**Subject: Picking robot for our hanging strawberry beds**

We run a growers' training greenhouse and are short of pickers. We want a strawberry harvesting robot that works along the heating-pipe rails, finds ripe berries and puts them in trays. We need five a year, for ourselves and partner sites.

The rails are 34 mm pipes at 1,992 mm centres. Posts leave 2,450 mm, centred on the rails. Bed frames hang 1,050 mm above the rail tops, and the robot must pass under them when it travels. For storage it may be 2.3 m long. The pipe stands allow 200 kg. At a row's end it must roll onto level concrete; we move it between rows ourselves, sometimes with a flat battery.

Fruit hangs on both sides of a 700 mm picking gap. The middle of that gap lies up to 350 mm either side of the middle of the rails. The stalks can be reached 800 to 900 mm above the rail tops. From one stop it should work 900 mm of bed on both sides. Allow 0.1 kg for a berry and the pull of its stalk. Berries are sold unbruised, with a short stalk.

It carries four of our 540 × 260 × 80 mm trays and should fill all of their foam without anyone turning them.

Our chargers are 24 V. Allow 250 W average draw and four hours on a charge. The air is humid and condensation drips. Trainees walk the same rows, so it must stop before they reach it; please work to ISO 13849 and ISO 13855. Our fitter has hand tools and a pillar drill, and must be able to change worn picking parts.

We understand you have a full machine shop, welding and sheet-metal bays, plastic and metal printing, and regular founders, forgers, moulders and electronics suppliers.

---

## What the greenhouse fixes

The rails set the track and the beds set the height. The work lies in a gap whose position changes from bay to bay. Three load cases follow:

- **Wheel:** with the table at one end of its travel, I allow half of the 200 kg limit on one wheel, 981 N.
- **Arm:** stretched level, with 0.1 kg at the grip.
- **Energy:** 250 W × 4 h = 1,000 Wh.

## Reaching both sides of a gap that moves

| Choice | Taken | Alternative, and why it loses |
|---|---|---|
| Working along the bed | 1,000 mm slide carrying column and arm | Creeping along the rails for each berry: 1 m/s² needs 200 N for 200 kg, but about 10 N for the 10.4 kg on the slide |
| Finding the gap | Table that traverses 1,010 mm | A longer arm: 350 mm more reach would double the present 340 mm from shoulder to wrist, and load the shoulder accordingly |
| Serving both sides | Arm swings under its shoulder; hand has fingers at both ends | A turntable: the hand works about 220 mm off the column's middle, so a half turn would shift it 440 mm along the bed |
| Reaching the far trays | Trays move 200 mm | A slide 200 mm longer: feasible, but it takes the robot to about 2.2 m and uses up most of the length allowance |
| Taking the fruit | Cut and hold the stalk | Gripping the berry: the jaws would press on the flesh |

The shoulder travels from 432 mm on one side of the rails' middle to 578 mm on the other. The links are 160 and 180 mm, and the grip lies 102 mm beyond the wrist. The worst side, with the highest stalk, gives 160 sin 87° + 180 sin 57° + 102 = 413 mm. The gap needs 350 mm.

The head carries a stereo pair and a lamp for each side. Two more lamps on the column tilt up toward the fruit.

## Rolling on pipes and on concrete

Each wheel has a 120 mm tread for the pipe and a 150 mm flange. The flange guides it between the rails and carries it on concrete.

The rail lies 64 mm outside the bearing, so the axle bends with 981 × 0.064 = 63 N m. The 20 mm journal has a section modulus of about 640 mm³ at its key seat, which gives 98 MPa. This stress reverses with every turn, so the fatigue strength at the seat's notch has to be worked out before release. Between the journals a 40 × 2 mm tube carries the same moment at about 29 MPa.

The travel motor gives 12 N m, or 200 N at the tread. Rolling resistance at 3 % of 200 kg is 59 N. A hand release on its brake lets the robot be pushed.

The table rides on four size 20 rail carriages. A 36-tooth, module 1 pinion drives it with 160 N. These rails lie on the beams' outer faces, below the table.

## An arm light enough for its joints

Shoulder and elbow share one module: frameless motor, 100:1 strain wave reducer, crossed roller bearing, brake and encoder. A planetary reducer with 0.3° of play would move the fingertip 2.4 mm at 455 mm reach.

| Axis | Needed | Available |
|---|---|---|
| Slide | about 52 N to accelerate 10.4 kg at 5 m/s² | 170 N rated |
| Shoulder | 9.81 × (0.7×0.08 + 2.2×0.22 + 0.5×0.34 + 0.1×0.44) = 7.4 N m | 7.8 rated, 12 peak |
| Elbow | 9.81 × (2.2×0.06 + 0.5×0.18 + 0.1×0.28) = 2.5 N m | 7.8 N m |
| Wrist | 0.1 kg at 102 mm: 0.1 N m; the hand is nearly balanced | 3.5 N m |
| Finger roll | small, as the grip lies close to the roll axis | 0.8 N m |
| Each jaw | 15 N cut + 6 N on cushions = 21 N | 27 N |

Link masses and their centres are estimates. The shoulder's brake holds 0.3 × 100 = 30 N m at the output, before the reducer's own limit. The wrist has no brake.

## Cutting without touching the berry

One pinion drives two racks in opposite directions. Each rack carries a long finger with a blade at one end and an anvil at the other, so one small motor works both ends of the hand. The jaws open 14 mm. Sloped tips lead the stalk in, and foam cushions hold it after the cut. The cradle rolls 16° each way to suit leaning stalks.

## Five robots a year: stock, cutters and powder

No piece justifies a mould or die at this volume.

| Pieces | Material | Process and its demand on shape |
|---|---|---|
| Frame and table members | 6063-T6 T-slot profile | Sawn; slots take most joints, so only the cross members are drilled |
| Tray rails, angles, channels | 6063-T6 | Sawn, most of them drilled; constant section |
| Column, arm links, trucks, hand frame | 6061-T6 | Milled; pockets with cutter radii |
| Joint housings, end bells, axle sleeves | 6061-T6 | Turned |
| Output hubs, joint bosses; fingers | 7075-T6 | Turned; milled |
| Axles; journals | 304 tube; 303 stainless | Sawn; ground |
| Cabinet, lamp bracket, mounting plates | 5052-H32 | Laser cut, some folded; corner reliefs |
| Tray guides, sleds | 304 | Laser cut; sleds folded |
| Traverse pinion; fine gears and finger racks | C45; C360 brass | Turned or milled, then toothed |
| Blades | 420 stainless | Laser cut, hardened, ground |
| Moulded-looking covers, lamp wedges | PA12 | Powder printed, painted; 2 mm general cover wall |
| Stalk cushions | Foam | Laser cut from sheet |

The slide, reducers, motors, bearings, rails, wheels, cameras, scanners and battery are bought.

## Cables that follow the motion

One energy chain links frame to table, another table to column; both bend at 53 mm radius. The arm's power and data cable runs through the hollow shoulder and elbow, with clips that spread its twist. The hand cable enters on the wrist's axis, so wrist motion mainly twists it. It ends at a small board into which the hand's motors and sensors plug.

## Stopping for trainees

Two scanners watch 2 m around the robot's swept space, and a third watches the floor inside the frame. The distance needed is 0.4 s × 1,600 mm/s + 1,144 + 100 + 80 = 1,964 mm. A trip brakes the drives under power; after 0.3 s two contactors in series open.

The posts stand (2,450 − 2,220) / 2 = 115 mm beside the frame, inside this field, and would trip it. The side fields must end short of them, with barriers between the posts to keep trainees out; barrier height and distance have to be worked out.

## Building and servicing

1. Bolt the frame, then fit the axles, cross rails and trucks.
2. Build the table on the bench and lower it onto the trucks.
3. Add tray feed, slide and cabinet.
4. Build and run in the joint modules, then fit column, head, arm and hand.
5. Wire up, test the stops, calibrate the cameras and lay in the trays.

Dowels locate the column, head and camera bars, so they return to the same place after service. The forearm cover carries no electronics. Only the hand cable runs through it, and has to be unplugged to take the cover right off. Two M2 screws release a blade.

## Check against the brief

| Target | Verdict |
|---|---|
| Rails 34 mm at 1,992 mm | Met; about 5 mm flange play a side |
| Width 2,450 mm | Met: 2,220 mm |
| Length 2.3 m | Met: about 2.08 m, lid closed |
| Height 1,050 mm above rails | Met: 940 mm, arm folded |
| 200 kg | To be weighed: 145 kg budget; the pieces as designed add up to about 166 kg, without fruit. That is 21 kg over the budget, which has to be redrawn, and 34 kg under the limit |
| Concrete; pushing with flat battery | Straight runs are provided for by flanges and brake release; pushing effort to be tested. **Missed** for changing rows: no wheel steers, so it needs a trolley. One with braked swivel castors and a jack, rated for 200 kg, must come with the robot; how it lifts the frame without tipping has to be worked out |
| Gap 350 mm off centre | Met: 432 mm on the shorter side |
| 700 mm gap, stalks at 800–900 mm | Met by geometry: 413 mm reach at the worst side |
| 900 mm of bed a stop | Met: 1,000 mm |
| 0.1 kg payload | Shoulder has only 5 % static margin, on estimated masses and without acceleration. The links have to be weighed and the sum completed; if it exceeds the rating, the shoulder needs a larger reducer. Then to be tested |
| Ripe, unbruised fruit with a short stalk | To be tested |
| Four trays | Met: two sleds, each with two 540 × 260 mm trays |
| All foam filled without turning trays | **Missed:** the outer 53 mm, 23 % of the width, of two trays is out of reach |
| 24 V, 250 W, 4 h | Battery holds 25.6 × 50 = 1,280 Wh; average draw to be tested. The battery is LiFePO4, so please tell us your chargers' charging voltage; if it doesn't match, the robot needs its own charger |
| Humidity and drips | Open: the cabinet has a gasket, but the covers of column, arm and hand have no seals. The boards under them need a protective coating, which isn't in the model yet; then to be tested |
| ISO 13855 and ISO 13849 | **Missed** at the sides, where the posts stand in the field: the barriers and the shorter side fields have to be worked out. Elsewhere 2,000 mm field against 1,964 mm calculated; another 0.02 s of stopping time would use up the difference, so the 0.4 s must be measured and the field lengthened to suit; two stop channels designed for category 3, while the required performance level must come from the risk assessment; whole system to be validated |
| Worn picking parts changed with hand tools | Met for the blades, with two screws each; the stalk cushions are peeled off and new ones glued in; a worn anvil takes a new finger, held by two M2 screws under the hand cover |

The slide lies 42 mm off the table's middle to leave room for its cable chain. That accounts for 42 of the 53 mm that stay out of reach in the two trays on the far side. Those trays must sit 53 mm nearer the slide, with a narrower cable chain to make room, as it carries only two thin cables. Their outer rail would then land on the screws that join the table's members, so its seat has to be worked out, and the arm's clearance checked again. Slide and trays also lie inside the arm's sweep; the joint stops do not protect them, so the controller must.

The model that follows doesn't yet have the trolley, the barriers with their shorter side fields, the shifted trays, or the boards' coating. All four hold up the release: without trolley and barriers people could be hurt, without the shifted trays part of the foam stays empty, and without the coating condensation could short the boards.

design.py (build123d, millimetres) builds the pieces and their assembly, and ends with product, the parts list, where each made piece names the folder of its shop programs. Its other words: bodies: what moves as one, the first standing still; joins: how the copies of a body hold; joints: a tree, each at 0 in the pose drawn; stops: copies that meet at the end of a range; couples: gears, screws, belts and cables; rolls: how it runs on the floor; cables: drawn only; order: each copy with the way it comes from, and how far; show: about six seconds of the product at work; along: threaded on before the wire is fixed; slings: cloth or cord fast to two bodies; yearly: how many are made in a year; spec: the ratings, loads, sizes and flows of such a product; drives: what moves each axis; tools: tool points with their payload; unit: two parts of one bought reducer or screw. Part 1 of 6:

FILE: design.py
"""Strawberry harvesting robot: travel frame, traversing table with tray feed, sealed slide, column with stereo head, folding arm and double-ended hand.

x runs across the aisle, y along the slide away from the cabinet, z up. Shoulder, elbow and wrist turn about y.
"""
import functools
import math

from build123d import *


UP, DOWN, RIGHT, LEFT, AHEAD, ASTERN = (0, 0, 1), (0, 0, -1), (1, 0, 0), (-1, 0, 0), (0, 1, 0), (0, -1, 0)
SIDES = (-1, 1)
CUT = Mode.SUBTRACT

# Metric screws: pitch, clearance hole (ISO 273 medium), cap head and key (ISO 4762)
PITCH = {1.6: 0.35, 2: 0.4, 2.5: 0.45, 3: 0.5, 4: 0.7, 5: 0.8, 6: 1, 8: 1.25, 12: 1.5, 20: 1.5, 22: 1.5}
CLEAR = {1.6: 1.8, 2: 2.4, 2.5: 2.9, 3: 3.4, 4: 4.5, 5: 5.5, 6: 6.6, 8: 9}
HEAD = {1.6: 3, 2: 3.8, 2.5: 4.5, 3: 5.5, 4: 7, 5: 8.5, 6: 10, 8: 13}
KEY = {1.6: 1.5, 2: 1.5, 2.5: 2, 3: 2.5, 4: 3, 5: 4, 6: 5, 8: 6}
WASHER, LARGE_WASHER = (6.4, 12, 1.6), (8.4, 24, 2)  # ISO 7089 M6, ISO 7093 M8
LEAD_IN = 0.3
PRESS, GLUE = 0.02, 0.04  # interference of a press fit; play of a sliding seat, and for retaining compound
KEYWAY = {12: (4, 16, 2.5, 1.8), 20: (6, 40, 3.5, 2.8)}  # DIN 6885 A by shaft: width, length, depth in shaft and in hub
CLIP_CABLE, CLIP_GRIP, CLIP_W, CLIP_T, CLIP_BOLT = 4, 0.2, 10, 1.2, 10  # P-clip
CLIP_H = CLIP_CABLE / 2 + CLIP_T
WALL = 2  # printed covers
DOWEL, DOWEL_HOLE = (4, 10), 6  # ISO 2338 m6, and the depth of its reamed holes
DOWEL_SLOT = (DOWEL[0] + 1, DOWEL[0] + 0.02)  # takes the second dowel of a pair, and lies in line with the first
GLAND = {12: (15, 19, 6.5), 20: (24, 25, 13)}  # by thread: across flats, height and bore

# T-slot profiles by grid: slot mouth, lip, room, depth, core hole, web, skin, nut width and nut thickness
SLOT = {45: (10, 5, 20, 12.5, 10, 2.4, 3, 19, 5.5), 30: (8.2, 2.2, 16.5, 9, 6.8, 2, 2.2, 13.5, 4.3)}

# Travel frame
WHEEL_D, WHEEL_W = 150, 55
AXLE_D, AXLE_WALL, JOURNAL_D, AXLE_SLEEVE_L, AXLE_COLLAR = 40, 2, 20, 60, 3  # a tube with a sleeve and a journal in each end
TREAD_D, FLANGE_W = 120, 15  # the treads run on two 34 mm pipe rails (JIS 25A) 1992 apart; the flanges run between the rails, and on the floor at a row's end
BLOCK_H, BLOCK_BOLTS, BLOCK_FOOT, INSERT_X, INSERT_SET = 28, 80, 9, (-10, 20), 15.5  # pillow block KP004
BEAM, BEAM_L, FRAME_X, FRAME_Y = 90, 2220, 340, -380
BEAM_SLOT = BEAM / 4
BEAM_SPAN, AXLE_SPAN, SIDE_L = 1080, 1310, 1420
SIDE_W, SIDE_SPAN = 45, 1864
AXLE_Z = WHEEL_D / 2
SIDE_Z = AXLE_Z + BLOCK_H
BEAM_Z = SIDE_Z + BEAM
BEAM_TOP = BEAM_Z + BEAM
WHEEL_OUT, WHEEL_PIN, WHEEL_HUB = 30, 65, 75  # wheel beside its beam; cross pin and hub end from the wheel's inner face
GUSSET, GUSSET_T, GUSSET_FOOT_HOLES = 86, 9, (32, 70)
CLEAT, CLEAT_T, CLEAT_L, CLEAT_BOLT = 50, 4, 165, 32
CLEAT_HOLES = [s * BEAM / 2 + k * BEAM_SLOT for s in SIDES for k in SIDES]
GUARD_X, GUARD_Y, GUARD_T, GUARD_HOLES, GUARD_DRAINS = (-770, -555), (-200, 165), 4, (-740, -590), [(-640, 125), (-690, 75)]
STOP_X, STOP_W, STOP_FOOT, STOP_H, STOP_T, STOP_BOLT, STOP_BUFFER = (-470, 1380), 78, 65, 35, 6, 48, 16
GEARBOX, GEARBOX_W, GEARBOX_OUT, GEARBOX_PLATE_T = 90, 60, 7, 6  # travel gear motor; its plate stands clear of the side beam
GEARBOX_Z = GEARBOX_OUT + GEARBOX_PLATE_T
GEARBOX_HUB = (GEARBOX_Z - 0.5, GEARBOX_Z + GEARBOX_W + 1.5)
GEARBOX_HOLES = [(s * 36, z) for s in SIDES for z in (-32, 15)]
TORQUE_EYE = (0, BEAM_Z - BEAM_SLOT - AXLE_Z)
TORQUE_BUSH, TORQUE_CORE = (20, 10), (8.2, 12, 16)  # outer and inner sleeve of the rubber bush
JOURNAL_IN = SIDE_W / 2 + GEARBOX_HUB[1]  # from the pillow block to the axle's sleeve
JOURNAL_L, AXLE_L = JOURNAL_IN + WHEEL_OUT + WHEEL_HUB, SIDE_SPAN - 2 * (JOURNAL_IN + AXLE_COLLAR)
JOURNAL_PINS, JOURNAL_KEY = (-AXLE_SLEEVE_L / 2, JOURNAL_IN + WHEEL_OUT + WHEEL_PIN), GEARBOX_W / 2
TRAVEL_BARREL, TRAVEL_BRAKE, TRAVEL_OFFSET = (58, 150), (64, 45), -12
SCANNER, SCANNER_AT, SCANNER_BOLT, SCANNER_PLATE_T, SCANNER_PLATE_HOLES = 80, (-88, 75), 30, 4, (-75, -20)  # from the end of a side beam

# Profile rails by size: width, height, assembled height, block gap, width and length, block holes along and across, their thread and depth
RAIL = {20: (20, 17.5, 30, 4.6, 44, 77.5, 36, 32, 5, 6), 7: (7, 4.8, 8, 1.5, 17, 30.8, 13, 12, 2, 2.5)}
RAIL_SINK = 8.5
BEAM_RAIL_X, BEAM_RAIL_HOLES = (-450, 1410), range(-420, 1400, 180)
RAIL_Z = BEAM_TOP - BEAM_SLOT
RACK_X, RACK_W, RACK_H, RACK_HOLES, RACK_BOLT_H, RACK_ANGLE = (-90, 1000), 10, 12, range(-75, 1000, 265), 5, (20, 15, 3)
RACK_MODULE, PINION_TEETH, PINION_W, RACK_BACKLASH, PINION_BORE, PINION_HUB, PINION_OUT = 1, 36, 9, 0.1, 12, (24, 11), 10  # the teeth start PINION_OUT from the gearhead's face
PINION_L, PINION_SET = PINION_W + PINION_HUB[1], PINION_W + PINION_HUB[1] / 2
RACK_Z = BEAM_TOP + RACK_ANGLE[2]
PINION_Z = RACK_Z + RACK_H - RACK_MODULE + RACK_MODULE * PINION_TEETH / 2
TROUGH, TROUGH_T, TROUGH_X, TROUGH_HOLES = 60, 3, (-470, 115), (-430, -180, 70)  # carries the traverse's chain
TRAVERSE_CHAIN_OUT, TRAVERSE_CHAIN_BEND, TRAVERSE_CHAIN_END = 34, -425, 105

# Table
GRID, TABLE_Z, TABLE_W = 30, 390, 830
CROSS_Z = TABLE_Z - GRID
LONG_Z = CROSS_Z - 2 * GRID
LONG_X, LONG_Y = 360, (-1270, 720)
DECK_CROSS_Y, CABINET_CROSS_Y = (690, 60, -480), (-852, -1188)
TRUCK_W, TRUCK_L, TRUCK_T, TRUCK_LEG, TRUCK_H, TRUCK_HOLES = 80, 136, 12, 15, 64, (102, 124)
TRUCK_IN = BEAM / 2 + RAIL[20][2]
DRIVE_PLATE_W, DRIVE_PLATE_T, DRIVE_PLATE_BOLT, DRIVE_PCD, DRIVE_PILOT = 60, 6, 20, 44, 32  # traverse motor face
DRIVE_D, DRIVE_L, DRIVE_SHAFT = 56, 153.5, 32
NIP_GUARD_H, NIP_GUARD_END, NIP_GUARD_GAP, NIP_GUARD_RACK, NIP_GUARD_HOLES = (-26, 31), 36, 2, (8.5, 27.5), [(s * 24, 24) for s in SIDES]
TRAY_L, TRAY_W, TRAY_H, TRAY_X, TRAY_Y, TRAY_WALL = 540, 260, 80, 286, 276, 3
TRAY_RIBS, TRAY_END_RIBS, TRAY_CARD = (-238, -170, -85, 0, 85, 170, 238), (-98, -52, 52, 98), (60, (14, 54))
TRAY_RAIL, TRAY_RAIL_WALL, TRAY_RAIL_Y, TRAY_RAIL_PITCH = 30, 3, (-740, 795), 115
RIVET_NUT_D, RIVET_NUT_L = 7, 11
SLED_Z, SLED_W, SLED_T, SLED_SPINE, SLED_RIM, SLED_TAB, SLED_POSTS = TABLE_Z + TRAY_RAIL, 259, 1, 30, 20, 12, (34, 81)  # under the trays
SLED_L = 2 * TRAY_Y + TRAY_L - 8  # between its tabs
TRAY_Z = SLED_Z + SLED_T
FEED_STROKE, YOKE, TRAY_STOP = 200, (530, 30, 10), (20, 10)
FEED_EYE, FEED_CASE, FEED_ROD, FEED_AXIS = (16, 20), (22, -475, -225), 12, -12  # the actuator of the tray feed
FEED_X, FEED_Y = 20, DECK_CROSS_Y[2] - GRID / 2
GUIDE_Y, GUIDE_L, GUIDE_H, GUIDE_T, GUIDE_BOLT, END_GUIDE_H = range(-642, 751, 232), 56, 34, 2, 18, 62
SKIRT_Y, SKIRT_L, SKIRT_H, SKIRT_T, SKIRT_R, SKIRT_HOLES = -512, 128, 70, 2, 45, (-15, -65)
LINER_L, LINER_W, LINER_BASE, LINER_PEAK, LINER_PITCH, PAD_H = 506, 226, 12, 14, 24, 44
STRIP_Y, STRIP_W, STRIP_H = (-203, -265, -327), 30, 14

# Slide, a unit with its ball screw and guides sealed under a strip that lifts through the slider; heights count from the table
SLIDE_X, SLIDE_W, SLIDE_H, SLIDE_Y, SLIDE_CHAMFER, SLIDE_SEAM_H, SLIDE_END, STROKE = -42, 120, 90, (-603, 722), 6, 12, 14, (-250, 750)
SLIDE_HOLES = [(s * 35, y) for s in SIDES for y in DECK_CROSS_Y]
SEAL_W, SEAL_T, SEAM = 76, 0.3, 0.8
MOTOR_END, MOTOR_H, MOTOR_R, MOTOR_BOLT = -764, 91, 8, (45, -611, 40)
CARRIAGE_Y, CARRIAGE_L, CARRIAGE_W, CARRIAGE_TOP, CARRIAGE_CAP, CARRIAGE_RIBS = -195, 210, 108, 114, 3, range(-44, 45, 8)
CHAIN_X, CHAIN_W, CHAIN_H, CHAIN_R, CHAIN_LINK, CHAIN_BEND_Y, CHAIN_ENDS, CHAIN_BOLT, CHAIN_FOOT = 75, 50, 26, 53, 30, 275, (100, -170), 12, (10, 3)
CHAIN_TRAY_W, CHAIN_TRAY_H, CHAIN_TRAY_T, CHAIN_TRAY_Y = 60, 25, 3, (-700, 730)
CHAIN_TOP_Z = TABLE_Z + CHAIN_TRAY_T + 2 * CHAIN_R
TROUGH_Z = LONG_Z - 2 * CHAIN_R - CHAIN_H - TROUGH_T
BRACKET_L, BRACKET_H, BRACKET_T, BRACKET_BOLT, BRACKET_DROP = 40, 15, 5, 12, 10

# Column and head
BASE_Y, BASE_W, BASE_H, BASE_PLATE_T, BASE_PLATE_BOLT = (-295, -114), 100, 33, 3, (30, 20)
BASE_HOLES = [(s * 33, y) for s in SIDES for y in (-273, -126)]
BASE_FLOOR = 12  # under the heads of the column's screws
BASE_DOWELS, COLUMN_FOOT_DOWELS, COLUMN_TOP_DOWELS = [(-33, y) for y in (-146, -253)], [(s * 28, -27) for s in SIDES], [(s * 17, -27) for s in SIDES]
BASE_Z = TABLE_Z + CARRIAGE_TOP
COLUMN_Y, COLUMN_Z, COLUMN_W, COLUMN_D, COLUMN_H = -176, BASE_Z + BASE_H, 92, 54, 308
COLUMN_WEB, COLUMN_WALL, COLUMN_ENDS = 10, 6, 14
COLUMN_FOOT_HOLES = [(s * 32, y) for s in SIDES for y in (-12, -42)]
COLUMN_TOP_HOLES = [(s * 17, y) for s in SIDES for y in (-12, -42)]
SHOULDER_H, COLUMN_BOARD_H, COLUMN_PASS_H, COLUMN_GLANDS, COLUMN_GLAND_Y = 233, 120, 178, {12: 36, 20: 64}, -32
LEAD_NOTCH, COLUMN_CLIP_H, COLUMN_CLIP_POST = 12, 196, 28
FRONT_COVER_H, FRONT_COVER_T = (10, 298), 2
FRONT_COVER_HOLES = [(s * (COLUMN_W - COLUMN_WALL) / 2, h) for s in SIDES for h in (28, 190, 283)]
COVER_SEAM = 0.5  # behind the shoulder's drum
REAR_COVER_D, REAR_COVER_H, REAR_COVER_RAKE = 38, (12, 298), 25
REAR_COVER_HOLES = [(s * 34, h) for s in SIDES for h in (55, 282)]
EARTH_AT = (-27, 8)
LAMP_L, LAMP_W, LAMP_T, LAMP_FLANGE, LAMP_BOLT, LAMP_STUB = 150, 48, 18, 5, 68, 7
WEDGE_Y, WEDGE_H, WEDGE_W, WEDGE_OUT, WEDGE_TILT, WEDGE_FLOOR, WEDGE_HOLES, WEDGE_CABLE = -26, 215, 44, 29, 13, 6, (84, -35), -16
HEAD_Y, HEAD_Z, HEAD_W, HEAD_L, HEAD_H, HEAD_FLOOR, HEAD_WALL = -238, COLUMN_Z + COLUMN_H, 54, 148, 61, 8, 12
HEAD_LIP = (3, 5)
HEAD_TOP_HOLES = [(sx * 15, sy * 68) for sx in SIDES for sy in SIDES]
BAR_T, BAR_H, BAR_HOLES, HOOD_BOLT_H = 8, (12, 57), [(s * 66, h) for s in SIDES for h in (19, 48)], 33
BAR_DOWELS = [(s * 67, 26) for s in SIDES]
LENS_Y, LENS_H, LENS_D, CAMERA, CAMERA_L, CAMERA_BOLT = 42, 42, 30, 29, 28, 10
HOOD = [(27, 148, 6, 4), (56, 148, 11, 7), (90, 124, 23, 18.5)]  # reach from the middle, width, underside, corner radius
HOOD_FLUTES, HOOD_FLUTE = (29, 41), (3, 0.7, 11)  # in both ends: heights; width, depth and start
LAMP_BRACKET_W, LAMP_BRACKET_H, LAMP_BRACKET_T, LAMP_H = 76, 45, 3, 24.5
HUB_UNIT, HUB_Y = (44, 36, 22), -24

# Joint module of shoulder and elbow; z runs rearward from the output face
JOINT_D, JOINT_L, JOINT_PCD, JOINT_SPIGOT = 68, 74, 62, 1
ROLLER_BEARING, ROTOR_BEARING = (30, 55, 10), (12, 21, 5)
OUTPUT_PCD, BOSS_D, BOSS_L, BOSS_PILOT, BOSS_BORE = 22, 37, 21, 2, 10
WAVE_OD, WAVE_PCD, WAVE_PD, WAVE_BORE, WAVE_BOSS_PCD, WAVE_Z, WAVE_RATIO = 50, 44, 35.56, 11, 17, (13, 31.5, 37.5, 41.5), 100  # size 14 cup set
SEAL_Z, FRONT_BEARING_Z, STACK_Z, STATOR_D, ROTOR_BORE = (42, 46), 47, (57, 65), 50, 26
END_BELL_T, END_BELL_PILOT, BELL_SINK, BRAKE_D, BRAKE_L, BRAKE_PCD, ENCODER_L = 7, 48, 2.4, 46, 16, 38, 9
JOINT_REAR = JOINT_L + END_BELL_T
BRAKE_Z = JOINT_REAR + 2
SHAFT_END = BRAKE_Z + BRAKE_L + ENCODER_L
SHAFT_BORE, TUBE_D, TUBE_WALL, RETAINER_T, RETAINER_BORE, LEAD_Z = 8, 7, 0.5, 6, 47.5, 69
NIP, WAVE_SPRING, ENCODER_BORE, TUBE_CAP_T = 0.2, (17.8, ROTOR_BEARING[1] + PRESS, 0.3, 1.2), 18, 3  # NIP: the gap that lets the retainer bear on the outer ring
BRAKE_HUB, BRAKE_BORE, BELL_RELIEF, POLE_RING_Z, SHAFT_FLAT, ROTOR_SPACER = (18, 5), 20, 21, (SHAFT_END - 8, SHAFT_END - 2), 0.5, (12.1, 14)
BUSH_D, BUSH_IN, BUSH_FLANGE, BUSH_THROAT, BUSH_MOUTH, TUBE_PROUD = 12, 2.3, (14, 3.5), 5.6, 2.4, 0.5  # the throat is narrower than the tube, and hides its rim
TUBE_CAP_TOP = SHAFT_END + TUBE_CAP_T

# Arm; lengths run along a link, depths toward the cabinet
UPPER_L, UPPER_R, UPPER_T, UPPER_ANGLE, UPPER_CAP_T, INNER_COVER_T = 160, (45, 33), 43, 173, 3, 33
# Each range ends at a stop; the controller turns back one degree before it
SHOULDER_RANGE, ELBOW_RANGE, WRIST_RANGE, ROLL_RANGE = (-104, 118), (-125, 200.5), (-114, 48), (-16, 16)
STOP_PIN_D, STOP_PIN_L, STOP_STUD, STOP_PCD, WRIST_STOP_R, SHOULDER_STOP, ELBOW_STOP = 9, (6, 12.5), 5.5, 60, 32, 90, 150
UPPER_WALL, UPPER_FLOOR, UPPER_RECESS, UPPER_WINDOW, UPPER_CLIP_AT = 6, 8, 9, (58, 92), 48
FORE_L, FORE_R, FORE_T, FORE_ANGLE, FORE_STEP, FORE_NECK = 180, (34, 28), 56, -33, (104, 122), 23
FORE_WALL, FORE_ELBOW_FLOOR, FORE_MID_FLOOR, FORE_BAND, FORE_DRUM_T, FORE_NECK_POCKET = 3.5, (4, 10), (14, 19), (36, 46), 51, (127, 153)
BELT_COVER_T, BELT_SKIRTS, BELT_COVER_HOLES = 3, [(102, 126), (158, 212)], [(41, -12), (41, 12), (121.5, 0)]
BELT_TEETH, PULLEY_TEETH, BELT_PITCH, BELT_Z = 110, (20, 40), 2, (2.2, 8.2)
WRIST_MOTOR_AT, WRIST_MOTOR_D, WRIST_MOTOR_PILOT, WRIST_MOTOR_PCD = 100.25, 30, 16, 22
UNIT_D, UNIT_L, UNIT_PCD, UNIT_OUT_PCD, UNIT_PILOT, UNIT_FACE, UNIT_RATIO = 40, 28, 47, 18, 8, 58, 50  # size 11 strain wave unit
FORE_BOARD_AT, BELT_TAKE_UP = 60, (-1, 2.5)
SHELL_SKIRT, SHELL_BOLTS, SHELL_BOLT_T = 48, (52, 92), 52
# Sections of the forearm cover: depth, its ends along the link, its flanks, and the corner radii at the elbow and toward the wrist
SHELL = [(110, (-36.3, 119.5), (-36.3, 36.3), 36, 22), (116, (-36.3, 119.5), (-36.6, 36.3), 35.5, 22), (130, (-37, 117), (-42, 36.3), 29, 22), (144, (-37, 113), (-46, 36.3), 24, 22),
         (156, (-36.5, 111.5), (-45.5, 35.8), 23, 22), (166, (-33, 108), (-42, 32), 20, 19), (172, (-26, 101), (-35, 25), 14, 13), (174, (-19, 94), (-28, 18), 8, 7)]
# Sections of its snout: place along the link, middle, depth, half width and half depth
SNOUT = [(85, -5, 151.5, 33, 18), (115, -2.5, 153, 26, 18.8), (145, 0, 155.5, 21.5, 17), (170, 0, 155.5, 21.2, 17), (184, 0, 155.5, 20.3, 16.2), (193, 0, 155, 16, 13), (197, 0, 154.5, 8, 6.5)]
SNOUT_BLEND, SNOUT_CABLE, SNOUT_VENTS = 12, (156, 153), [(197, 2, 162), (113, -33, 156.5)]
SHELF_BOARDS, SHELF_X, SHELF_T, SHELF_POST = (9, 67), (-22, 96), 3, 45
SHELF_CLIPS = [(17, 217), (84, 0)]  # under the shelf, for arm bus and hand cable: reach from the elbow's axis and angle
BOARD_L, BOARD_W, BOARD_T, BOARD_R, SPACER_L, PLUG_H = 56, 44, 1.6, 2, 4, 4
BOARD_HOLES = [(sx * (BOARD_L / 2 - 3.5), sy * (BOARD_W / 2 - 3.5)) for sx in SIDES for sy in SIDES]
BOARD_PLUGS = {"bus in": (-21.5, -7), "bus out": (-21.5, 7), "motor": (23.5, -0.7), "sensors": (-4, -18), "brake": (8.5, 18), "lamps": (16.5, 18)}

# Hand; its origin lies on the wrist axis, midway between the fingers
HAND_L, HAND_W, HAND_H, HAND_R, HAND_NOTCH, HAND_BOLT = 112, 68, (16, 48), 22, (42, 46), (47, 20)
HAND_BEVEL = 8
HAND_SHELL = [(54, 16), (54, -2), (36, -38)]
HAND_CABLE, TOE, ROLL_STOP, ROLL_STOP_ARM = 16, 6, (3, 12), 15
HAND_CLIP_Y, HAND_CLIP_H = -24, -17
JUNCTION, JUNCTION_AT, JUNCTION_BOSS, JUNCTION_HOLES, JUNCTION_PLUG_H = (22, 28), (15.5, -19), 4.5, [(-8, 11), (8, -11)], 6.3
JUNCTION_PLUGS = {"cable": (2.6, 10), "fingers": (5.2, 0), "roll": (-5.2, 0), "near sensor": (0.5, -10), "far sensor": (-7, -10)}  # keyed JST SH sockets
WRIST_PLATE_Y, WRIST_PLATE_H, CHEEK_X, CHEEK_BOLTS, SHELL_BOLT_H = (30, 36), (-21, 14), (28, 34), (-14, 7), 0
ROLL_H, ROLL_BEARING, CRADLE, TRUNNION = 13, (5, 11, 5), (52, 56, 8), (5, 7)
TRUNNION_PIN, TRUNNION_PIN_IN, SECTOR_BORE = (1.5, 8), 2.5, 4  # an ISO 8752 pin crosses each trunnion, so far in from the cradle's end
FINE_MODULE, FINE_TEETH, SECTOR_TEETH, SECTOR_X, SECTOR_SPAN, ROLL_MOTOR_ANGLE = 0.5, 18, 110, (34.4, 38.4), 22, -42
MICRO_D, MICRO_L, MICRO_BOLT, MICRO_SHAFT, MICRO_FLOOR = 13, 46, 4.75, (3, 14), 4
FINGER_L, FINGER_W, FINGER_H, FINGER_LIFT, FINGER_TIP, FINGER_GAP, FINGER_OPEN = 230, 8, 8.5, 0.5, 6.5, 6, 14
FINGER_FLARE, LEAD_ANGLE = 5, 30  # tips and blades guide a stem into the jaws
JAW_RAIL_X, JAW_RAIL_Y, JAW_RAIL_HOLES, JAW_RAIL_SINK, JAW_BLOCK_Y, JAW_PAD, JAW_RACK_T = 15.5, (-15, 25), (-10, 5, 20), 3.2, 3, ((7, 24), 14), 4
JAW_KEY, JAW_KEY_PLAY, JAW_BACK, JAW_SINKS, ANVIL_DROP = 1, (0.06, 0.12), 26, (1, 2.7), 0.25
JAW_HOLES = [(JAW_RAIL_X + sx * RAIL[7][7] / 2, JAW_BLOCK_Y + sy * RAIL[7][6] / 2) for sx in SIDES for sy in SIDES]
JAW_H = ROLL_H + CRADLE[2] / 2 + RAIL[7][2] + JAW_RACK_T
BLADE_X, BLADE_REACH, BLADE_T, BLADE_BEVEL, BLADE_HOLES = (94, 106, 114), 3, 0.5, 20, [(99, 3.8), (107, 3.8)]
CUSHION_X, CUSHION_T, CUSHION_SEAT = (95, 109), 2, 1.2
SENSOR_H, SENSOR_L, SENSOR_SEAT = 8, 10, 4

# Cabinet; its origin is the middle of its underside
CABINET_W, CABINET_H, CABINET_FRONT = 700, 210, -770
CABINET_D, CABINET_T, LID_SKIRT, GASKET_T = 500, 1.5, 16, 2.5
CABINET_Y = CABINET_FRONT - CABINET_D / 2
TUB_W, TUB_D, TUB_H = CABINET_W - 6, CABINET_D - 6, CABINET_H - CABINET_T - GASKET_T
CABINET_HOLES = [(sx * 312, sy * 183) for sx in SIDES for sy in SIDES]
PLATE, PLATE_SPACER = (660, 440, 4), 8
PLATE_Z = CABINET_T + PLATE_SPACER + PLATE[2]
LATCH, LATCH_Y, LATCH_CUTOUT, LATCH_X = (108, 30), 199, (92, 22), -35
CAM_L, CAM_DOWN, KEEPER_L, KEEPER_BOLT = 36, 22, 40, (12, 12)
AERIAL_AT, AERIAL_L, AERIAL_LEAN = (240, 176), 142, 8
GLAND_H, WALL_GLANDS = 48, {"slide": (-137, 20), "arm": (62, 12), "head": (94, 20)}  # place and thread
GLAND_X, FLOOR_GLANDS = -305, {"bay scanner": (-40, 12), "feed": (-10, 12), "traverse": (20, 12), "rear scanner": (50, 12), "front scanner": (80, 12), "travel": (115, 20)}
HINGE_X, HINGE_BOLTS, HINGE_DOWN, HINGE_IN = 230, (-18, 18), 32, 16
HINGE_L, HINGE_PIN, LID_OPEN = 56, (-4.5, -20), 110
STOP_BUTTON_AT, ISOLATOR_AT, SOCKET_AT = (-305, -200), (-60, 150), (-130, 150)  # on the lid, and in the wall at +x
BATTERY, BATTERY_AT, STRAP_W, STRAP_T, STRAP_BOLT, STRAP_LIP, STRAP_PAD = (330, 172, 172), (-120, -100), 60, 2, 16, 30, 3
PANEL_HOLE = 22.5  # IEC 60947-5-1
POST, POLE_COVER, POLES = (16, 8), (28, 13, 48), [(s * 130, 56) for s in SIDES]
CHOCK, CHOCK_T, CHOCK_L, CHOCK_BOLT = 20, 3, 80, (12, 25)
CLINCH = (4.2, 6.3, 1.5, 0.9)  # self-clinching nut M3: hole, body, height and shank
# Units on the mounting plate: length, width, height and places
UNITS = {"Vision computer": ((150, 200, 60), [(170, -95)]), "Axis controller": ((110, 70, 35), [(-250, 110), (-175, 110), (-100, 110)]),
         "Safety relay": ((100, 45, 80), [(-37, 110)]), "Contactor": ((70, 60, 70), [(22, 110), (87, 110)]), "Inrush limiter": ((80, 40, 30), [(142, 80)]),
         "Fuse block": ((110, 50, 35), [(192, 110)]), "Converter": ((100, 50, 30), [(247, 110)]), "Feed controller": ((80, 36, 25), [(300, 95)]), "Stop receiver": ((90, 45, 60), [(300, -95)])}
EAR = 7


# Features that the pieces share. Each works on the part that is being built.
def around(pcd, count, start=0, centre=(0, 0)):
    turns = [math.radians(start + 360 * k / count) for k in range(count)]
    return [(centre[0] + pcd / 2 * math.cos(t), centre[1] + pcd / 2 * math.sin(t)) for t in turns]


def polar(pcd, angles, centre=(0, 0)):
    return [around(pcd, 1, angle, centre)[0] for angle in angles]


def span(size, middle=0):
    return (middle - size / 2, middle + size / 2)


def level(points, z):
    return [(x, y, z) for x, y in points]


def upright(points, y):
    return [(x, y, z) for x, z in points]


def block(x, y, z, mode=Mode.ADD):
    with Locations((sum(x) / 2, sum(y) / 2, sum(z) / 2)):
        Box(abs(x[1] - x[0]), abs(y[1] - y[0]), abs(z[1] - z[0]), mode=mode)


def rods(starts, d, length, along=UP, mode=Mode.ADD):
    with Locations(*[Plane(p, z_dir=along) for p in starts]):
        Cylinder(d / 2, length, align=(Align.CENTER, Align.CENTER, Align.MIN), mode=mode)


def holes(starts, d, depth, along=DOWN):
    rods(starts, d, depth, along, CUT)


def bored(start, d, depth, along=DOWN):
    """A bore with a lead-in."""
    holes([start], d, depth, along)
    with Locations(Plane(start, z_dir=along)):
        Cone(d / 2 + LEAD_IN, d / 2, LEAD_IN, align=(Align.CENTER, Align.CENTER, Align.MIN), mode=CUT)


def countersunk(starts, m, depth, along=DOWN):
    """Holes for ISO 10642 screws."""
    holes(starts, CLEAR[m], depth, along)
    with Locations(*[Plane(p, z_dir=along) for p in starts]):
        Cone(1.12 * m, CLEAR[m] / 2, 1.12 * m - CLEAR[m] / 2, align=(Align.CENTER, Align.CENTER, Align.MIN), mode=CUT)


def counterbored(starts, m, depth, sink, along=DOWN):
    holes(starts, CLEAR[m], depth, along)
    holes(starts, HEAD[m] + (1 if m > 2 else 0.4), sink, along)


def dowel_seats(pair, z, depth, along=DOWN):
    """A reamed hole and a slot, for two dowels that stand in the mating piece."""
    first, second = [Vector(*p, z) for p in pair]
    holes([first], DOWEL[0], depth, along)
    with BuildSketch(Plane(second, x_dir=second - first, z_dir=along), mode=Mode.PRIVATE) as slot:
        SlotOverall(*DOWEL_SLOT)
    extrude(slot.sketch, amount=depth, dir=along, mode=CUT)


def outline(points):
    """A face through corners (x, y), or (x, y, radius) where they are rounded."""
    with BuildSketch() as face:
        Polygon(*[p[:2] for p in points], align=None)
        for x, y, r in [p for p in points if len(p) == 3]:
            fillet(face.vertices().sort_by_distance((x, y, 0))[0], r)
    return face.sketch


def mirrored(half):
    """The corners of an outline that is symmetric about its y axis."""
    return [*half, *[(-p[0], *p[1:]) for p in reversed(half)]]


def rounded(x, y, r):
    with BuildSketch() as face:
        with Locations((sum(x) / 2, sum(y) / 2)):
            RectangleRounded(x[1] - x[0], y[1] - y[0], r)
    return face.sketch


def oblong(x, y, width):
    """A slot between two centres."""
    with BuildSketch() as face:
        with Locations((sum(x) / 2, y)):
            SlotCenterToCenter(x[1] - x[0], width)
    return face.sketch


def prism(face, reach, axis="z", mode=Mode.ADD, taper=0):
    """Extrudes a face between two places on an axis. Its x and y become y and z (axis x), x and z (axis y), or stay."""
    plane, way = {"x": (Plane.YZ.offset(reach[0]), RIGHT), "y": (Plane.XZ.offset(-reach[0]), AHEAD), "z": (Plane.XY.offset(reach[0]), UP)}[axis]
    extrude(face.moved(plane.location), amount=reach[1] - reach[0], dir=way, taper=taper, mode=mode)


def spun(corners, mode=Mode.ADD):
    """Revolves corners (diameter, z) about z; (diameter, z, c) breaks that corner by c."""
    points = []
    for k, p in enumerate(corners):
        here = Vector(p[0] / 2, p[1])
        near = [Vector(q[0] / 2, q[1]) for q in (corners[k - 1], corners[(k + 1) % len(corners)])]
        points += [here + (q - here).normalized() * p[2] for q in near] if len(p) == 3 else [here]
    revolve(outline([(p.X, p.Y) for p in points]).moved(Plane.XZ.location), axis=Axis.Z, mode=mode)


def ring(bore, outside, z, mode=Mode.ADD):
    spun([(bore, z[0]), (outside, z[0]), (outside, z[1]), (bore, z[1])], mode)


def folded(points, t, r):
    """The section of a strip bent at right angles; the corners lie on its left face, and the metal to the right of them."""
    ways = [(Vector(*b) - Vector(*a)).normalized() for a, b in zip(points, points[1:])]
    left, right = [], []
    for k, p in enumerate(points):
        meeting = ways[max(k - 1, 0):k + 1]
        q = Vector(*p) + sum((Vector(w.Y, -w.X) for w in meeting), Vector()) * t
        radii = [(), ()] if len(meeting) == 1 else [(r,), (r + t,)] if meeting[0].cross(meeting[1]).Z > 0 else [(r + t,), (r,)]
        left.append((*p, *radii[0]))
        right.append((q.X, q.Y, *radii[1]))
    return outline(left + right[::-1])


def channel(width, base, edge, t, r):
    """A bent channel by its outside sizes: its web's outer face lies at base, and its legs end at edge."""
    points = [(-width / 2, edge), (-width / 2, base), (width / 2, base), (width / 2, edge)]
    return folded(points if edge < base else points[::-1], t, r)


@functools.cache
def slotted(grid, across, high):
    """The section of a T-slot profile, so many grid squares across and high."""
    mouth, lip, room, deep, core, web, skin = SLOT[grid][:7]
    g, lean = grid / 2, web / math.sqrt(2)
    floor = (g - deep - lean, g - deep)
    slot = mirrored([floor, (room / 2, room / 2 + lean), (room / 2, g - lip), (mouth / 2, g - lip), (mouth / 2, g + 1)])
    hub, shelf = core / 2 + web, room / 2 + web
    flank = lambda walled: [(hub - lean, hub), *([(shelf - lean, shelf), (g - skin, shelf)] if walled else [(g - skin, g - skin + lean)]), (g - skin, g + 0.5)]
    with BuildSketch() as section:
        RectangleRounded(across * grid, high * grid, grid / 15)
        for i in range(across):
            for j in range(high):
                with Locations(((i + 0.5 - across / 2) * grid, (j + 0.5 - high / 2) * grid)):
                    Circle(core / 2, mode=CUT)
                    outer = [j == high - 1, i == 0, j == 0, i == across - 1]
                    for k in range(4):
                        void = [*flank(outer[k - 1]), *[(-x, y) for x, y in reversed(flank(outer[k - 3]))]]
                        Polygon(*(slot if outer[k] else void), align=None, rotation=90 * k, mode=CUT)
        if grid == 45:
            with GridLocations(across * grid - 12.5, high * grid - 12.5, 2, 2):
                Rectangle(8, 8, mode=CUT)
    return section.sketch


def gear_corners(module, teeth, backlash, numbers):
    """Involute teeth of 20 degrees; tooth 0 points along x."""
    pitch = module * teeth / 2
    base, root, tip = pitch * math.cos(math.radians(20)), pitch - 1.25 * module, pitch + module
    rolled = lambda r: math.tan(a := math.acos(min(base / r, 1))) - a
    radii = sorted({root, *[max(base, root) + (tip - max(base, root)) * k / 3 for k in range(4)]})
    flank = [(r, (math.pi * module - 2 * backlash) / (4 * pitch) + rolled(pitch) - rolled(r)) for r in radii]
    corners = [(r, 2 * math.pi * n / teeth + s * a) for n in numbers for s, side in ((-1, flank), (1, flank[::-1])) for r, a in side]
    return [(r * math.cos(a), r * math.sin(a)) for r, a in corners]


def rack_corners(module, backlash, middles, pitch_line):
    """The toothed edge of a rack along x whose teeth point to +y, by the middles of its gaps."""
    half = lambda h: math.pi * module / 4 + backlash / 2 + h * math.tan(math.radians(20))
    return [(x + s * half(h), pitch_line + h) for x in middles for s, h in ((-1, module), (-1, -1.25 * module), (1, -1.25 * module), (1, module))]


def socket(key, top, depth):
    with BuildSketch() as hexagon:
        RegularPolygon(key / 2, 6, major_radius=False)
    prism(hexagon.sketch, (top - depth, top + 0.1), mode=CUT)


def key_shape(shaft, z=0, mode=Mode.ADD):
    """A parallel key, or its seat, on the +x side of a shaft along z."""
    width, length, depth, _ = KEYWAY[shaft]
    prism(oblong(span(length - width, z), 0, width).rotate(Axis.Z, 90), (shaft / 2 - depth, shaft / 2 - depth + width), "x", mode)


def keyway(shaft, z):
    block((0, shaft / 2 + KEYWAY[shaft][3]), span(KEYWAY[shaft][0]), z, CUT)


# Standard parts
def shank(m, length):
    return [(0, -length), (m, -length, 0.12 * m)]


@functools.cache
def make_cap_screw(m, length):
    with BuildPart() as screw:
        spun([*shank(m, length), (m, 0), (HEAD[m], 0), (HEAD[m], m, 0.1 * m), (0, m)])
        socket(KEY[m], m, 0.55 * m)
    return screw.part


@functools.cache
def make_button_screw(m, length):
    with BuildPart() as screw:
        spun([*shank(m, length), (m, 0), (1.88 * m, 0), (1.88 * m, 0.08 * m), (1.6 * m, 0.3 * m), (0.9 * m, 0.55 * m), (0, 0.55 * m)])
        socket(0.62 * m, 0.55 * m, 0.35 * m)
    return screw.part


@functools.cache
def make_flat_screw(m, length):
    with BuildPart() as screw:
        spun([*shank(m, length), (m, -0.62 * m), (2.24 * m, 0), (0, 0)])
        socket(0.66 * m, 0, 0.4 * m)
    return screw.part


@functools.cache
def make_tapping_screw(d, length):
    with BuildPart() as screw:
        spun([(0, -length), (0.2 * d, -length), (d, 0.8 * d - length), (d, 0), (1.9 * d, 0), (1.9 * d, 0.45 * d), (1.3 * d, 0.83 * d), (0, 0.83 * d)])
        for x, y in ((1, 0.25), (0.25, 1)):
            block(span(x * d), span(y * d), (0.4 * d, d), CUT)
    return screw.part


@functools.cache
def make_set_screw(m, length):
    with BuildPart() as screw:
        spun([*shank(m, length), (m, 0), (0, 0)])
        socket(m / 2, 0, 0.5 * m)
    return screw.part


@functools.cache
def make_nut(m, flats, height):
    with BuildPart() as nut:
        with BuildSketch():
            RegularPolygon(flats / 2, 6, major_radius=False)
            Circle(m / 2, mode=CUT)
        extrude(amount=height)
    return nut.part


@functools.cache
def make_sleeve(bore, outside, length):
    with BuildPart() as sleeve:
        ring(bore, outside, (0, length))
    return sleeve.part


@functools.cache
def make_dowel(d, length):
    with BuildPart() as pin:
        spun([(0, 0), (d, 0, d / 10), (d, length, d / 10), (0, length)])
    return pin.part


@functools.cache
def make_key(shaft):
    with BuildPart() as key:
        key_shape(shaft)
    return key.part


@functools.cache
def make_cable_clip():
    """As its screw closes it on the cable, which runs along y."""
    with BuildPart() as clip:
        rods([(0, -CLIP_W / 2, CLIP_H)], 2 * CLIP_H, CLIP_W, AHEAD)
        prism(outline(mirrored([(CLIP_W / 2, 0), (CLIP_W / 2, CLIP_BOLT + CLIP_W / 2, 4)])).rotate(Axis.Z, -90), (0, 2 * CLIP_T))
        holes([(0, -CLIP_W / 2, CLIP_H)], CLIP_CABLE - CLIP_GRIP, CLIP_W, AHEAD)
        holes([(CLIP_BOLT, 0, 0)], 4.4, 2 * CLIP_T, UP)
    return clip.part


@functools.cache
def make_stop_pin(length):
    """A steel pin in a polyurethane sleeve; its stud points to -z."""
    with BuildPart() as pin:
        spun([*shank(4, STOP_STUD), (4, 0), (STOP_PIN_D, 0), (STOP_PIN_D, length, 0.5), (0, length)])
        socket(2.5, length, 3)
    return pin.part


@functools.cache
def make_wave_spring():
    """At its working height; free, it stands 2.1 high. Its ends overlap, and it clings in its bore."""
    bore, outside, t, high = WAVE_SPRING
    rim = lambda d: Edge.make_spline([(x, y, (high - t) / 2 * (1 + math.cos(math.radians(30 * k)))) for k, (x, y) in enumerate(around(d, 36))], periodic=True)
    with BuildPart() as washer:
        extrude(Face.make_surface_from_curves(rim(bore), rim(outside)), amount=t, dir=UP)
    return washer.part


@functools.cache
def make_spring_pin(d, length):
    with BuildPart() as pin:
        spun([(0.6 * d, 0), (d, 0, d / 10), (d, length, d / 10), (0.6 * d, length)])
        block((0, d / 2), span(d / 7.5), (0, length), CUT)
    return pin.part


@functools.cache
def make_slot_nut(grid, m):
    """Its origin lies on the profile's face, and x runs along the slot."""
    mouth, lip, *_, width, t = SLOT[grid]
    with BuildPart() as nut:
        prism(outline(mirrored([(width / 2, -lip - t), (width / 2, -lip), (mouth / 2 - 0.15, -lip), (mouth / 2 - 0.15, -0.6)])), span(grid / 2.25), "x")
        holes([(0, 0, 0)], m, grid)
    return nut.part


@functools.cache
def make_inner_ring(bore, outside, width):
    with BuildPart() as race:
        ring(bore, bore + 0.32 * (outside - bore), (0, width))
    return race.part


@functools.cache
def make_outer_ring(bore, outside, width):
    """With its balls and two seals."""
    inner, land = bore + 0.32 * (outside - bore) + 0.1, outside - 0.32 * (outside - bore)
    with BuildPart() as race:
        spun([(inner, 0.3), (land, 0.3), (land, 0), (outside, 0), (outside, width), (land, width), (land, width - 0.3), (inner, width - 0.3)])
    return race.part


@functools.cache
def make_buffer(length):
    with BuildPart() as buffer:
        spun([(0, -8), (4, -8), (4, 0), (16, 0), (16, length, 2), (0, length)])
    return buffer.part


def block_holes(size):
    along, across = RAIL[size][6:8]
    return [(sx * along / 2, sy * across / 2) for sx in SIDES for sy in SIDES]


def rail_section(size, play=0):
    w, h = RAIL[size][0] / 2 + play, RAIL[size][1]
    return outline(mirrored([(w, 0), (w, 0.45 * h), (w - 0.12 * size, 0.57 * h), (w - 0.12 * size, 0.68 * h), (w, 0.8 * h), (w, h + play)]))


@functools.cache
def make_rail(size, ends, places):
    with BuildPart() as rail:
        prism(rail_section(size), ends, "x")
        if size == 7:
            holes([(x, 0, 0) for x in places], 3, 4, UP)
        else:
            counterbored([(x, 0, RAIL[size][1]) for x in places], RAIL[size][8], size, RAIL_SINK)
    return rail.part


@functools.cache
def make_rail_block(size):
    _, _, top, gap, width, length, _, _, m, depth = RAIL[size]
    with BuildPart() as carriage:
        block(span(0.7 * length), span(width), (gap, top))
        block(span(length), span(width - 1), (gap, top - 0.5))
        prism(rail_section(size, 0.03), span(length), "x", CUT)
        holes(level(block_holes(size), top), m, depth)
    return carriage.part


@functools.cache
def make_tube_plug():
    """The tube ends on z = 0."""
    inside = TRAY_RAIL - 2 * TRAY_RAIL_WALL + 2 * PRESS
    with BuildPart() as stopper:
        prism(rounded(span(TRAY_RAIL), span(TRAY_RAIL), 1), (0, 2))
        prism(rounded(span(inside), span(inside), 1), (-11, 0))
        block(span(inside - 4), span(inside - 4), (-11, 0), CUT)
    return stopper.part


def make_grommet():
    """For a 12 mm hole in 3 mm sheet."""
    with BuildPart() as grommet:
        spun([(9.6, -2.5), (11.4, -2.5), (12.8, 0), (11.9, 0), (11.9, 3), (15, 3), (15, 4.5, 0.7), (9.6, 4.5)])
    return grommet.part


def make_hand_grommet():
    """Slit, to go round the cable behind its plug; its mouth flares toward -z."""
    with BuildPart() as grommet:
        spun([(10, -1), (HAND_CABLE + 3, -1, 0.5), (HAND_CABLE + 3, 0), (HAND_CABLE - 0.1, 0), (HAND_CABLE - 0.1, WALL), (HAND_CABLE + 1, WALL), (HAND_CABLE - 1, WALL + 1.5), (6, WALL + 1.5), (CLIP_CABLE + 0.2, WALL)])
    return grommet.part


@functools.cache
def make_gland(m):
    flats, height, bore = GLAND[m]
    with BuildPart() as gland:
        with BuildSketch():
            RegularPolygon(flats / 2, 6, major_radius=False)
        extrude(amount=4)
        spun([(0, -9), (m, -9), (m, 4), (flats, 4), (flats, height, 3), (0, height)])
        holes([(0, 0, height)], bore, height + 9)
    return gland.part


# Travel frame
@functools.cache
def make_cross_beam():
    with BuildPart() as beam:
        prism(slotted(45, 2, 2), span(BEAM_L), "x")
    return beam.part


@functools.cache
def make_side_beam():
    with BuildPart() as beam:
        prism(slotted(45, 1, 2), span(SIDE_L), "y")
    return beam.part


@functools.cache
def make_gusset():
    """Its heel lies on the x axis; the foot points to +y."""
    with BuildPart() as gusset:
        prism(outline([(0, 0), (GUSSET, 0), (GUSSET, GUSSET_T), (GUSSET_T, GUSSET), (0, GUSSET)]), span(SIDE_W - 2), "x")
        block(span(SIDE_W - 9), (GUSSET_T, GUSSET), (GUSSET_T, GUSSET), CUT)
        holes([(0, y, GUSSET_T) for y in GUSSET_FOOT_HOLES], CLEAR[8], GUSSET_T)
        holes([(0, 0, BEAM / 2 + s * BEAM_SLOT) for s in SIDES], CLEAR[8], GUSSET_T, AHEAD)
    return gusset.part


@functools.cache
def make_corner_cleat():
    """It stands in the corner where two beams cross, and is drilled for either hand."""
    with BuildPart() as cleat:
        prism(angle_section(CLEAT, CLEAT, CLEAT_T), span(CLEAT_L))
        holes([(CLEAT_BOLT, 0, z) for z in CLEAT_HOLES], CLEAR[8], CLEAT_T, AHEAD)
        holes([(0, CLEAT_BOLT, z) for z in CLEAT_HOLES], CLEAR[8], CLEAT_T, RIGHT)
    return cleat.part


def make_wheel_guard():
    with BuildPart() as guard:
        prism(rounded(GUARD_X, GUARD_Y, 5), (0, GUARD_T))
        holes([(x, s * BEAM_SLOT, GUARD_T) for x in GUARD_HOLES for s in SIDES], CLEAR[8], GUARD_T)
        holes(level(GUARD_DRAINS, GUARD_T), 6, GUARD_T)
    return guard.part


@functools.cache
def make_end_stop():
    """Its face lies on x = 0 and looks to +x."""
    with BuildPart() as stop:
        prism(outline([(0, 0), (0, STOP_H), (-STOP_T, STOP_H), (-STOP_T, STOP_T), (-STOP_FOOT, STOP_T), (-STOP_FOOT, 0)]), span(STOP_W), "y")
        holes([(-STOP_BOLT, s * BEAM_SLOT, STOP_T) for s in SIDES], CLEAR[8], STOP_T)
        holes([(0, s * BEAM_SLOT, STOP_BUFFER) for s in SIDES], 4, STOP_T, LEFT)
    return stop.part


@functools.cache
def make_pillow_housing():
    """It hangs under z = 0, its bore along x."""
    with BuildPart() as housing:
        prism(rounded(span(24), span(BLOCK_BOLTS + 20), 8), (-BLOCK_FOOT, 0))
        block(span(20), span(52), (-BLOCK_H, 0))
        rods([(-10, 0, -BLOCK_H)], 54, 20, RIGHT)
        holes([(-12, 0, -BLOCK_H)], 30.1, 24, RIGHT)
        holes([(0, s * BLOCK_BOLTS / 2, 0) for s in SIDES], 10, BLOCK_FOOT)
    return housing.part


@functools.cache
def make_pillow_insert():
    with BuildPart() as insert:
        rods([(INSERT_X[0], 0, 0)], 30, INSERT_X[1] - INSERT_X[0], RIGHT)
        holes([(INSERT_X[0], 0, 0)], JOURNAL_D, INSERT_X[1] - INSERT_X[0], RIGHT)
        holes([(INSERT_SET, 0, 0)], 5, 15)
    return insert.part


@functools.cache
def make_axle():
    with BuildPart() as axle:
        rods([(-AXLE_L / 2, 0, 0)], AXLE_D, AXLE_L, RIGHT)
        holes([(-AXLE_L / 2, 0, 0)], AXLE_D - 2 * AXLE_WALL, AXLE_L, RIGHT)
        holes([(s * (AXLE_L / 2 + AXLE_COLLAR + JOURNAL_PINS[0]), 0, AXLE_D / 2) for s in SIDES], 6, AXLE_D)
    return axle.part


@functools.cache
def make_axle_sleeve():
    """Sleeve and journal have their origin on the sleeve's outer face; z points to the wheel."""
    spigot = AXLE_D - 2 * AXLE_WALL - 0.1
    with BuildPart() as sleeve:
        spun([(JOURNAL_D, -AXLE_SLEEVE_L), (spigot, -AXLE_SLEEVE_L, 1), (spigot, -AXLE_COLLAR), (AXLE_D, -AXLE_COLLAR), (AXLE_D, 0, 0.5), (JOURNAL_D, 0, 0.5)])
        holes([(AXLE_D / 2, 0, JOURNAL_PINS[0])], 6, AXLE_D, LEFT)
    return sleeve.part


def journal_body(d=JOURNAL_D - GLUE):
    spun([(0, -AXLE_SLEEVE_L), (d, -AXLE_SLEEVE_L, 1), (d, JOURNAL_L, 1), (0, JOURNAL_L)])
    holes([(JOURNAL_D / 2, 0, z) for z in JOURNAL_PINS], 6, JOURNAL_D, LEFT)


@functools.cache
def make_journal():
    with BuildPart() as journal:
        journal_body()
    return journal.part


def make_drive_journal():
    with BuildPart() as journal:
        journal_body()
        key_shape(JOURNAL_D, JOURNAL_KEY, CUT)
    return journal.part


@functools.cache
def make_wheel():
    """Its flange lies on z = 0, and its hub points to +z."""
    with BuildPart() as wheel:
        spun([(JOURNAL_D, 0), (40, 0), (44, 15), (96, 15), (100, 0), (WHEEL_D, 0, 2), (WHEEL_D, FLANGE_W - 3), (TREAD_D, FLANGE_W), (TREAD_D, WHEEL_W, 2), (100, WHEEL_W), (96, 23), (44, 23), (40, WHEEL_W),
              (40, WHEEL_HUB), (JOURNAL_D, WHEEL_HUB)])
        holes([(20, 0, WHEEL_PIN)], 6, 40, LEFT)
    return wheel.part

def make_gearbox_plate():
    """The torque arm of the gear motor, which rides on its journal. Its origin lies on the axle."""
    half = GEARBOX / 2
    with BuildPart() as plate:
        prism(outline(mirrored([(half + 3, -half, 8), (half + 3, half / 2, 20), (14, TORQUE_EYE[1] + 19, 14)])), (0, GEARBOX_PLATE_T))
        holes([(0, 0, 0)], 34, GEARBOX_PLATE_T, UP)
        holes(level(GEARBOX_HOLES, 0), CLEAR[6], GEARBOX_PLATE_T, UP)
        holes(level([TORQUE_EYE], 0), TORQUE_BUSH[0], GEARBOX_PLATE_T, UP)
    return plate.part


def make_torque_bush():
    """Rubber bonded between two steel sleeves; its origin lies in its middle."""
    (bore, core, length), (d, width) = TORQUE_CORE, TORQUE_BUSH
    with BuildPart() as bush:
        ring(bore, core, span(length))
        spun([(core, -width / 2), (d + PRESS, -width / 2, 0.5), (d + PRESS, width / 2, 0.5), (core, width / 2)])
    return bush.part


def make_travel_motor():
    """The lever on its brake frees the wheels, so that the robot can be pushed with a flat battery."""
    brake = GEARBOX / 2 + TRAVEL_BARREL[1]
    with BuildPart() as case:
        prism(rounded(span(GEARBOX), span(GEARBOX), 10), (0, GEARBOX_W))
        rods([(GEARBOX / 2, TRAVEL_OFFSET, GEARBOX_W / 2)], *TRAVEL_BARREL, RIGHT)
        rods([(brake, TRAVEL_OFFSET, GEARBOX_W / 2)], *TRAVEL_BRAKE, RIGHT)
        rods([(brake + TRAVEL_BRAKE[1] / 2, TRAVEL_OFFSET, GEARBOX_W / 2)], 10, 90, UP)
        holes([(0, 0, 0)], 32.1, GEARBOX_W, UP)
        holes(level(GEARBOX_HOLES, 0), 6, 14, UP)
    return case.part


def make_travel_output():
    with BuildPart() as hub:
        ring(JOURNAL_D, 32, GEARBOX_HUB)
        keyway(JOURNAL_D, GEARBOX_HUB)
    return hub.part


def make_traverse_rack():
    """It is tapped across, under the roots of its teeth."""
    step = math.pi * RACK_MODULE
    teeth = rack_corners(RACK_MODULE, RACK_BACKLASH, [k * step for k in range(int(RACK_X[0] / step) + 1, int(RACK_X[1] / step))], RACK_H - RACK_MODULE)
    with BuildPart() as rack:
        prism(outline([(RACK_X[0], 0), (RACK_X[0], RACK_H), *teeth, (RACK_X[1], RACK_H), (RACK_X[1], 0)]), span(RACK_W), "y")
        holes([(x, RACK_W / 2, RACK_BOLT_H) for x in RACK_HOLES], 4, RACK_W, ASTERN)
    return rack.part


def angle_section(foot=CHOCK, leg=CHOCK, t=CHOCK_T):
    return outline([(0, 0), (foot, 0), (foot, t), (t, t), (t, leg), (0, leg)])


def make_rack_angle():
    """Its heel lies on the x axis; the rack stands on its foot, against its leg."""
    t = RACK_ANGLE[2]
    with BuildPart() as angle:
        prism(angle_section(*RACK_ANGLE), span(RACK_X[1] - RACK_X[0]), "x")
        countersunk([(x - sum(RACK_X) / 2, t + RACK_W / 2, t) for x in RACK_HOLES], 4, t)
        holes([(x - sum(RACK_X) / 2, 0, t + RACK_BOLT_H) for x in RACK_HOLES], CLEAR[4], t, AHEAD)
    return angle.part


TROUGH_BOLT_H = BEAM_Z + BEAM_SLOT - TROUGH_Z
TROUGH_CHAIN_HOLES = [(TRAVERSE_CHAIN_END - CHAIN_FOOT[0], TRAVERSE_CHAIN_OUT + s * CHAIN_BOLT) for s in SIDES]


def make_chain_trough():
    """Its heel lies on the x axis, against the rear beam."""
    with BuildPart() as trough:
        prism(angle_section(TROUGH, TROUGH, TROUGH_T), TROUGH_X, "x")
        holes([(x, 0, TROUGH_BOLT_H) for x in TROUGH_HOLES], CLEAR[5], TROUGH_T, AHEAD)
        holes(level(TROUGH_CHAIN_HOLES, TROUGH_T), 4, TROUGH_T)
    return trough.part


SCANNER_HOLES = [(sx * SCANNER_BOLT, sy * SCANNER_BOLT) for sx in SIDES for sy in SIDES]


@functools.cache
def make_scanner_plate():
    """Its origin lies on the end of a side beam."""
    (x, y), half, beam, tail = SCANNER_AT, SCANNER / 2 + 2, SIDE_W / 2, SCANNER_PLATE_HOLES[0] - 18
    with BuildPart() as plate:
        prism(outline([(beam, tail, 6), (beam, 0, 20), (x + half, y + half, 8), (x - half, y + half, 8), (x - half, y - half, 8), (-beam, tail, 6)]), (0, SCANNER_PLATE_T))
        holes([(0, y, 0) for y in SCANNER_PLATE_HOLES], CLEAR[8], SCANNER_PLATE_T, UP)
        holes([(x + dx, y + dy, 0) for dx, dy in SCANNER_HOLES], CLEAR[5], SCANNER_PLATE_T, UP)
    return plate.part


@functools.cache
def make_scanner():
    """It hangs under z = 0, and sweeps 270 degrees at shin height."""
    with BuildPart() as scanner:
        prism(rounded(span(SCANNER), span(SCANNER), 8), (-36, 0))
        spun([(0, -SCANNER), (70, -SCANNER, 3), (70, -72), (66, -72), (54, -36), (0, -36)])
        holes(level(SCANNER_HOLES, 0), 5, 10)
    return scanner.part


# Table
@functools.cache
def make_truck():
    """Its origin lies on top, over the middle of the beam; the leg hangs at +y, and the table is screwed on beyond it."""
    out = TRUCK_IN + TRUCK_LEG
    with BuildPart() as truck:
        prism(outline([(0, 0), (TRUCK_L, 0), (TRUCK_L, -TRUCK_T), (out, -TRUCK_T), (out, -TRUCK_H), (TRUCK_IN, -TRUCK_H), (TRUCK_IN, -TRUCK_T), (0, -TRUCK_T)]), span(TRUCK_W), "x")
        holes([(0, y, 0) for y in TRUCK_HOLES], CLEAR[6], TRUCK_T)
        holes([(x, out, RAIL_Z - LONG_Z + z) for x, z in block_holes(20)], CLEAR[5], TRUCK_LEG, ASTERN)
    return truck.part


@functools.cache
def make_long_member():
    with BuildPart() as member:
        prism(slotted(GRID, 1, 2), LONG_Y, "y")
    return member.part


RAIL_PLACES = [side * (TRAY_X + k * TRAY_RAIL_PITCH) for side in SIDES for k in (-1, 0, 1)]


@functools.cache
def make_cross_member():
    with BuildPart() as member:
        prism(slotted(GRID, 2, 1), span(TABLE_W), "x")
        holes([(x, 0, GRID / 2) for x in (-LONG_X, LONG_X, *{SLIDE_X + x for x, _ in SLIDE_HOLES})], CLEAR[6], GRID)
        holes([(x, 0, GRID / 2) for x in RAIL_PLACES], CLEAR[5], GRID)
    return member.part


def make_tray_rail(guided):
    with BuildPart() as rail:
        block(span(TRAY_RAIL), TRAY_RAIL_Y, (0, TRAY_RAIL))
        block(span(TRAY_RAIL - 2 * TRAY_RAIL_WALL), TRAY_RAIL_Y, span(TRAY_RAIL - 2 * TRAY_RAIL_WALL, TRAY_RAIL / 2), CUT)
        holes([(0, y, 0) for y in DECK_CROSS_Y], RIVET_NUT_D, TRAY_RAIL_WALL, UP)
        holes([(0, SKIRT_Y + y, 0) for y in SKIRT_HOLES], 3, TRAY_RAIL_WALL, UP)
        for side in SIDES if guided else ():
            holes([(side * TRAY_RAIL / 2, y + s * GUIDE_BOLT, TRAY_RAIL / 2) for y in GUIDE_Y for s in SIDES], 3, TRAY_RAIL_WALL, (-side, 0, 0))
    return rail.part


@functools.cache
def make_side_rail():
    return make_tray_rail(True)


@functools.cache
def make_middle_rail():
    return make_tray_rail(False)


@functools.cache
def make_tray_guide():
    with BuildPart() as guide:
        prism(rounded(span(GUIDE_L), (-8, GUIDE_H - 8), 2), (0, GUIDE_T))
        holes([(s * GUIDE_BOLT, 0, 0) for s in SIDES], CLEAR[3], GUIDE_T, UP)
    return guide.part


@functools.cache
def make_end_guide():
    """The last guide at each end of a rail comes down to a point."""
    half, top = GUIDE_L / 2, GUIDE_H - 8
    with BuildPart() as guide:
        prism(outline(mirrored([(4, top - END_GUIDE_H, 2), (half, -12, 4), (half, top, 2)])), (0, GUIDE_T))
        holes([(s * GUIDE_BOLT, 0, 0) for s in SIDES], CLEAR[3], GUIDE_T, UP)
    return guide.part


@functools.cache
def make_rail_skirt():
    """It hangs under a tray rail, flush with the rail's flank."""
    flank, t = -TRAY_RAIL / 2, SKIRT_T
    with BuildPart() as skirt:
        prism(folded([(flank, -SKIRT_H), (flank, 0), (TRAY_RAIL / 4, 0)], t, t), (SKIRT_R + 2 - SKIRT_L, 0), "y")
        prism(outline([(0, -SKIRT_H), (0, -3 * t), (-SKIRT_L, -3 * t, SKIRT_R), (-SKIRT_L, -SKIRT_H, 6)]), (flank, flank + t), "x")
        holes([(0, y, 0) for y in SKIRT_HOLES], CLEAR[3], t)
        holes([(flank, -21, -30)], 6, t, RIGHT)
    return skirt.part
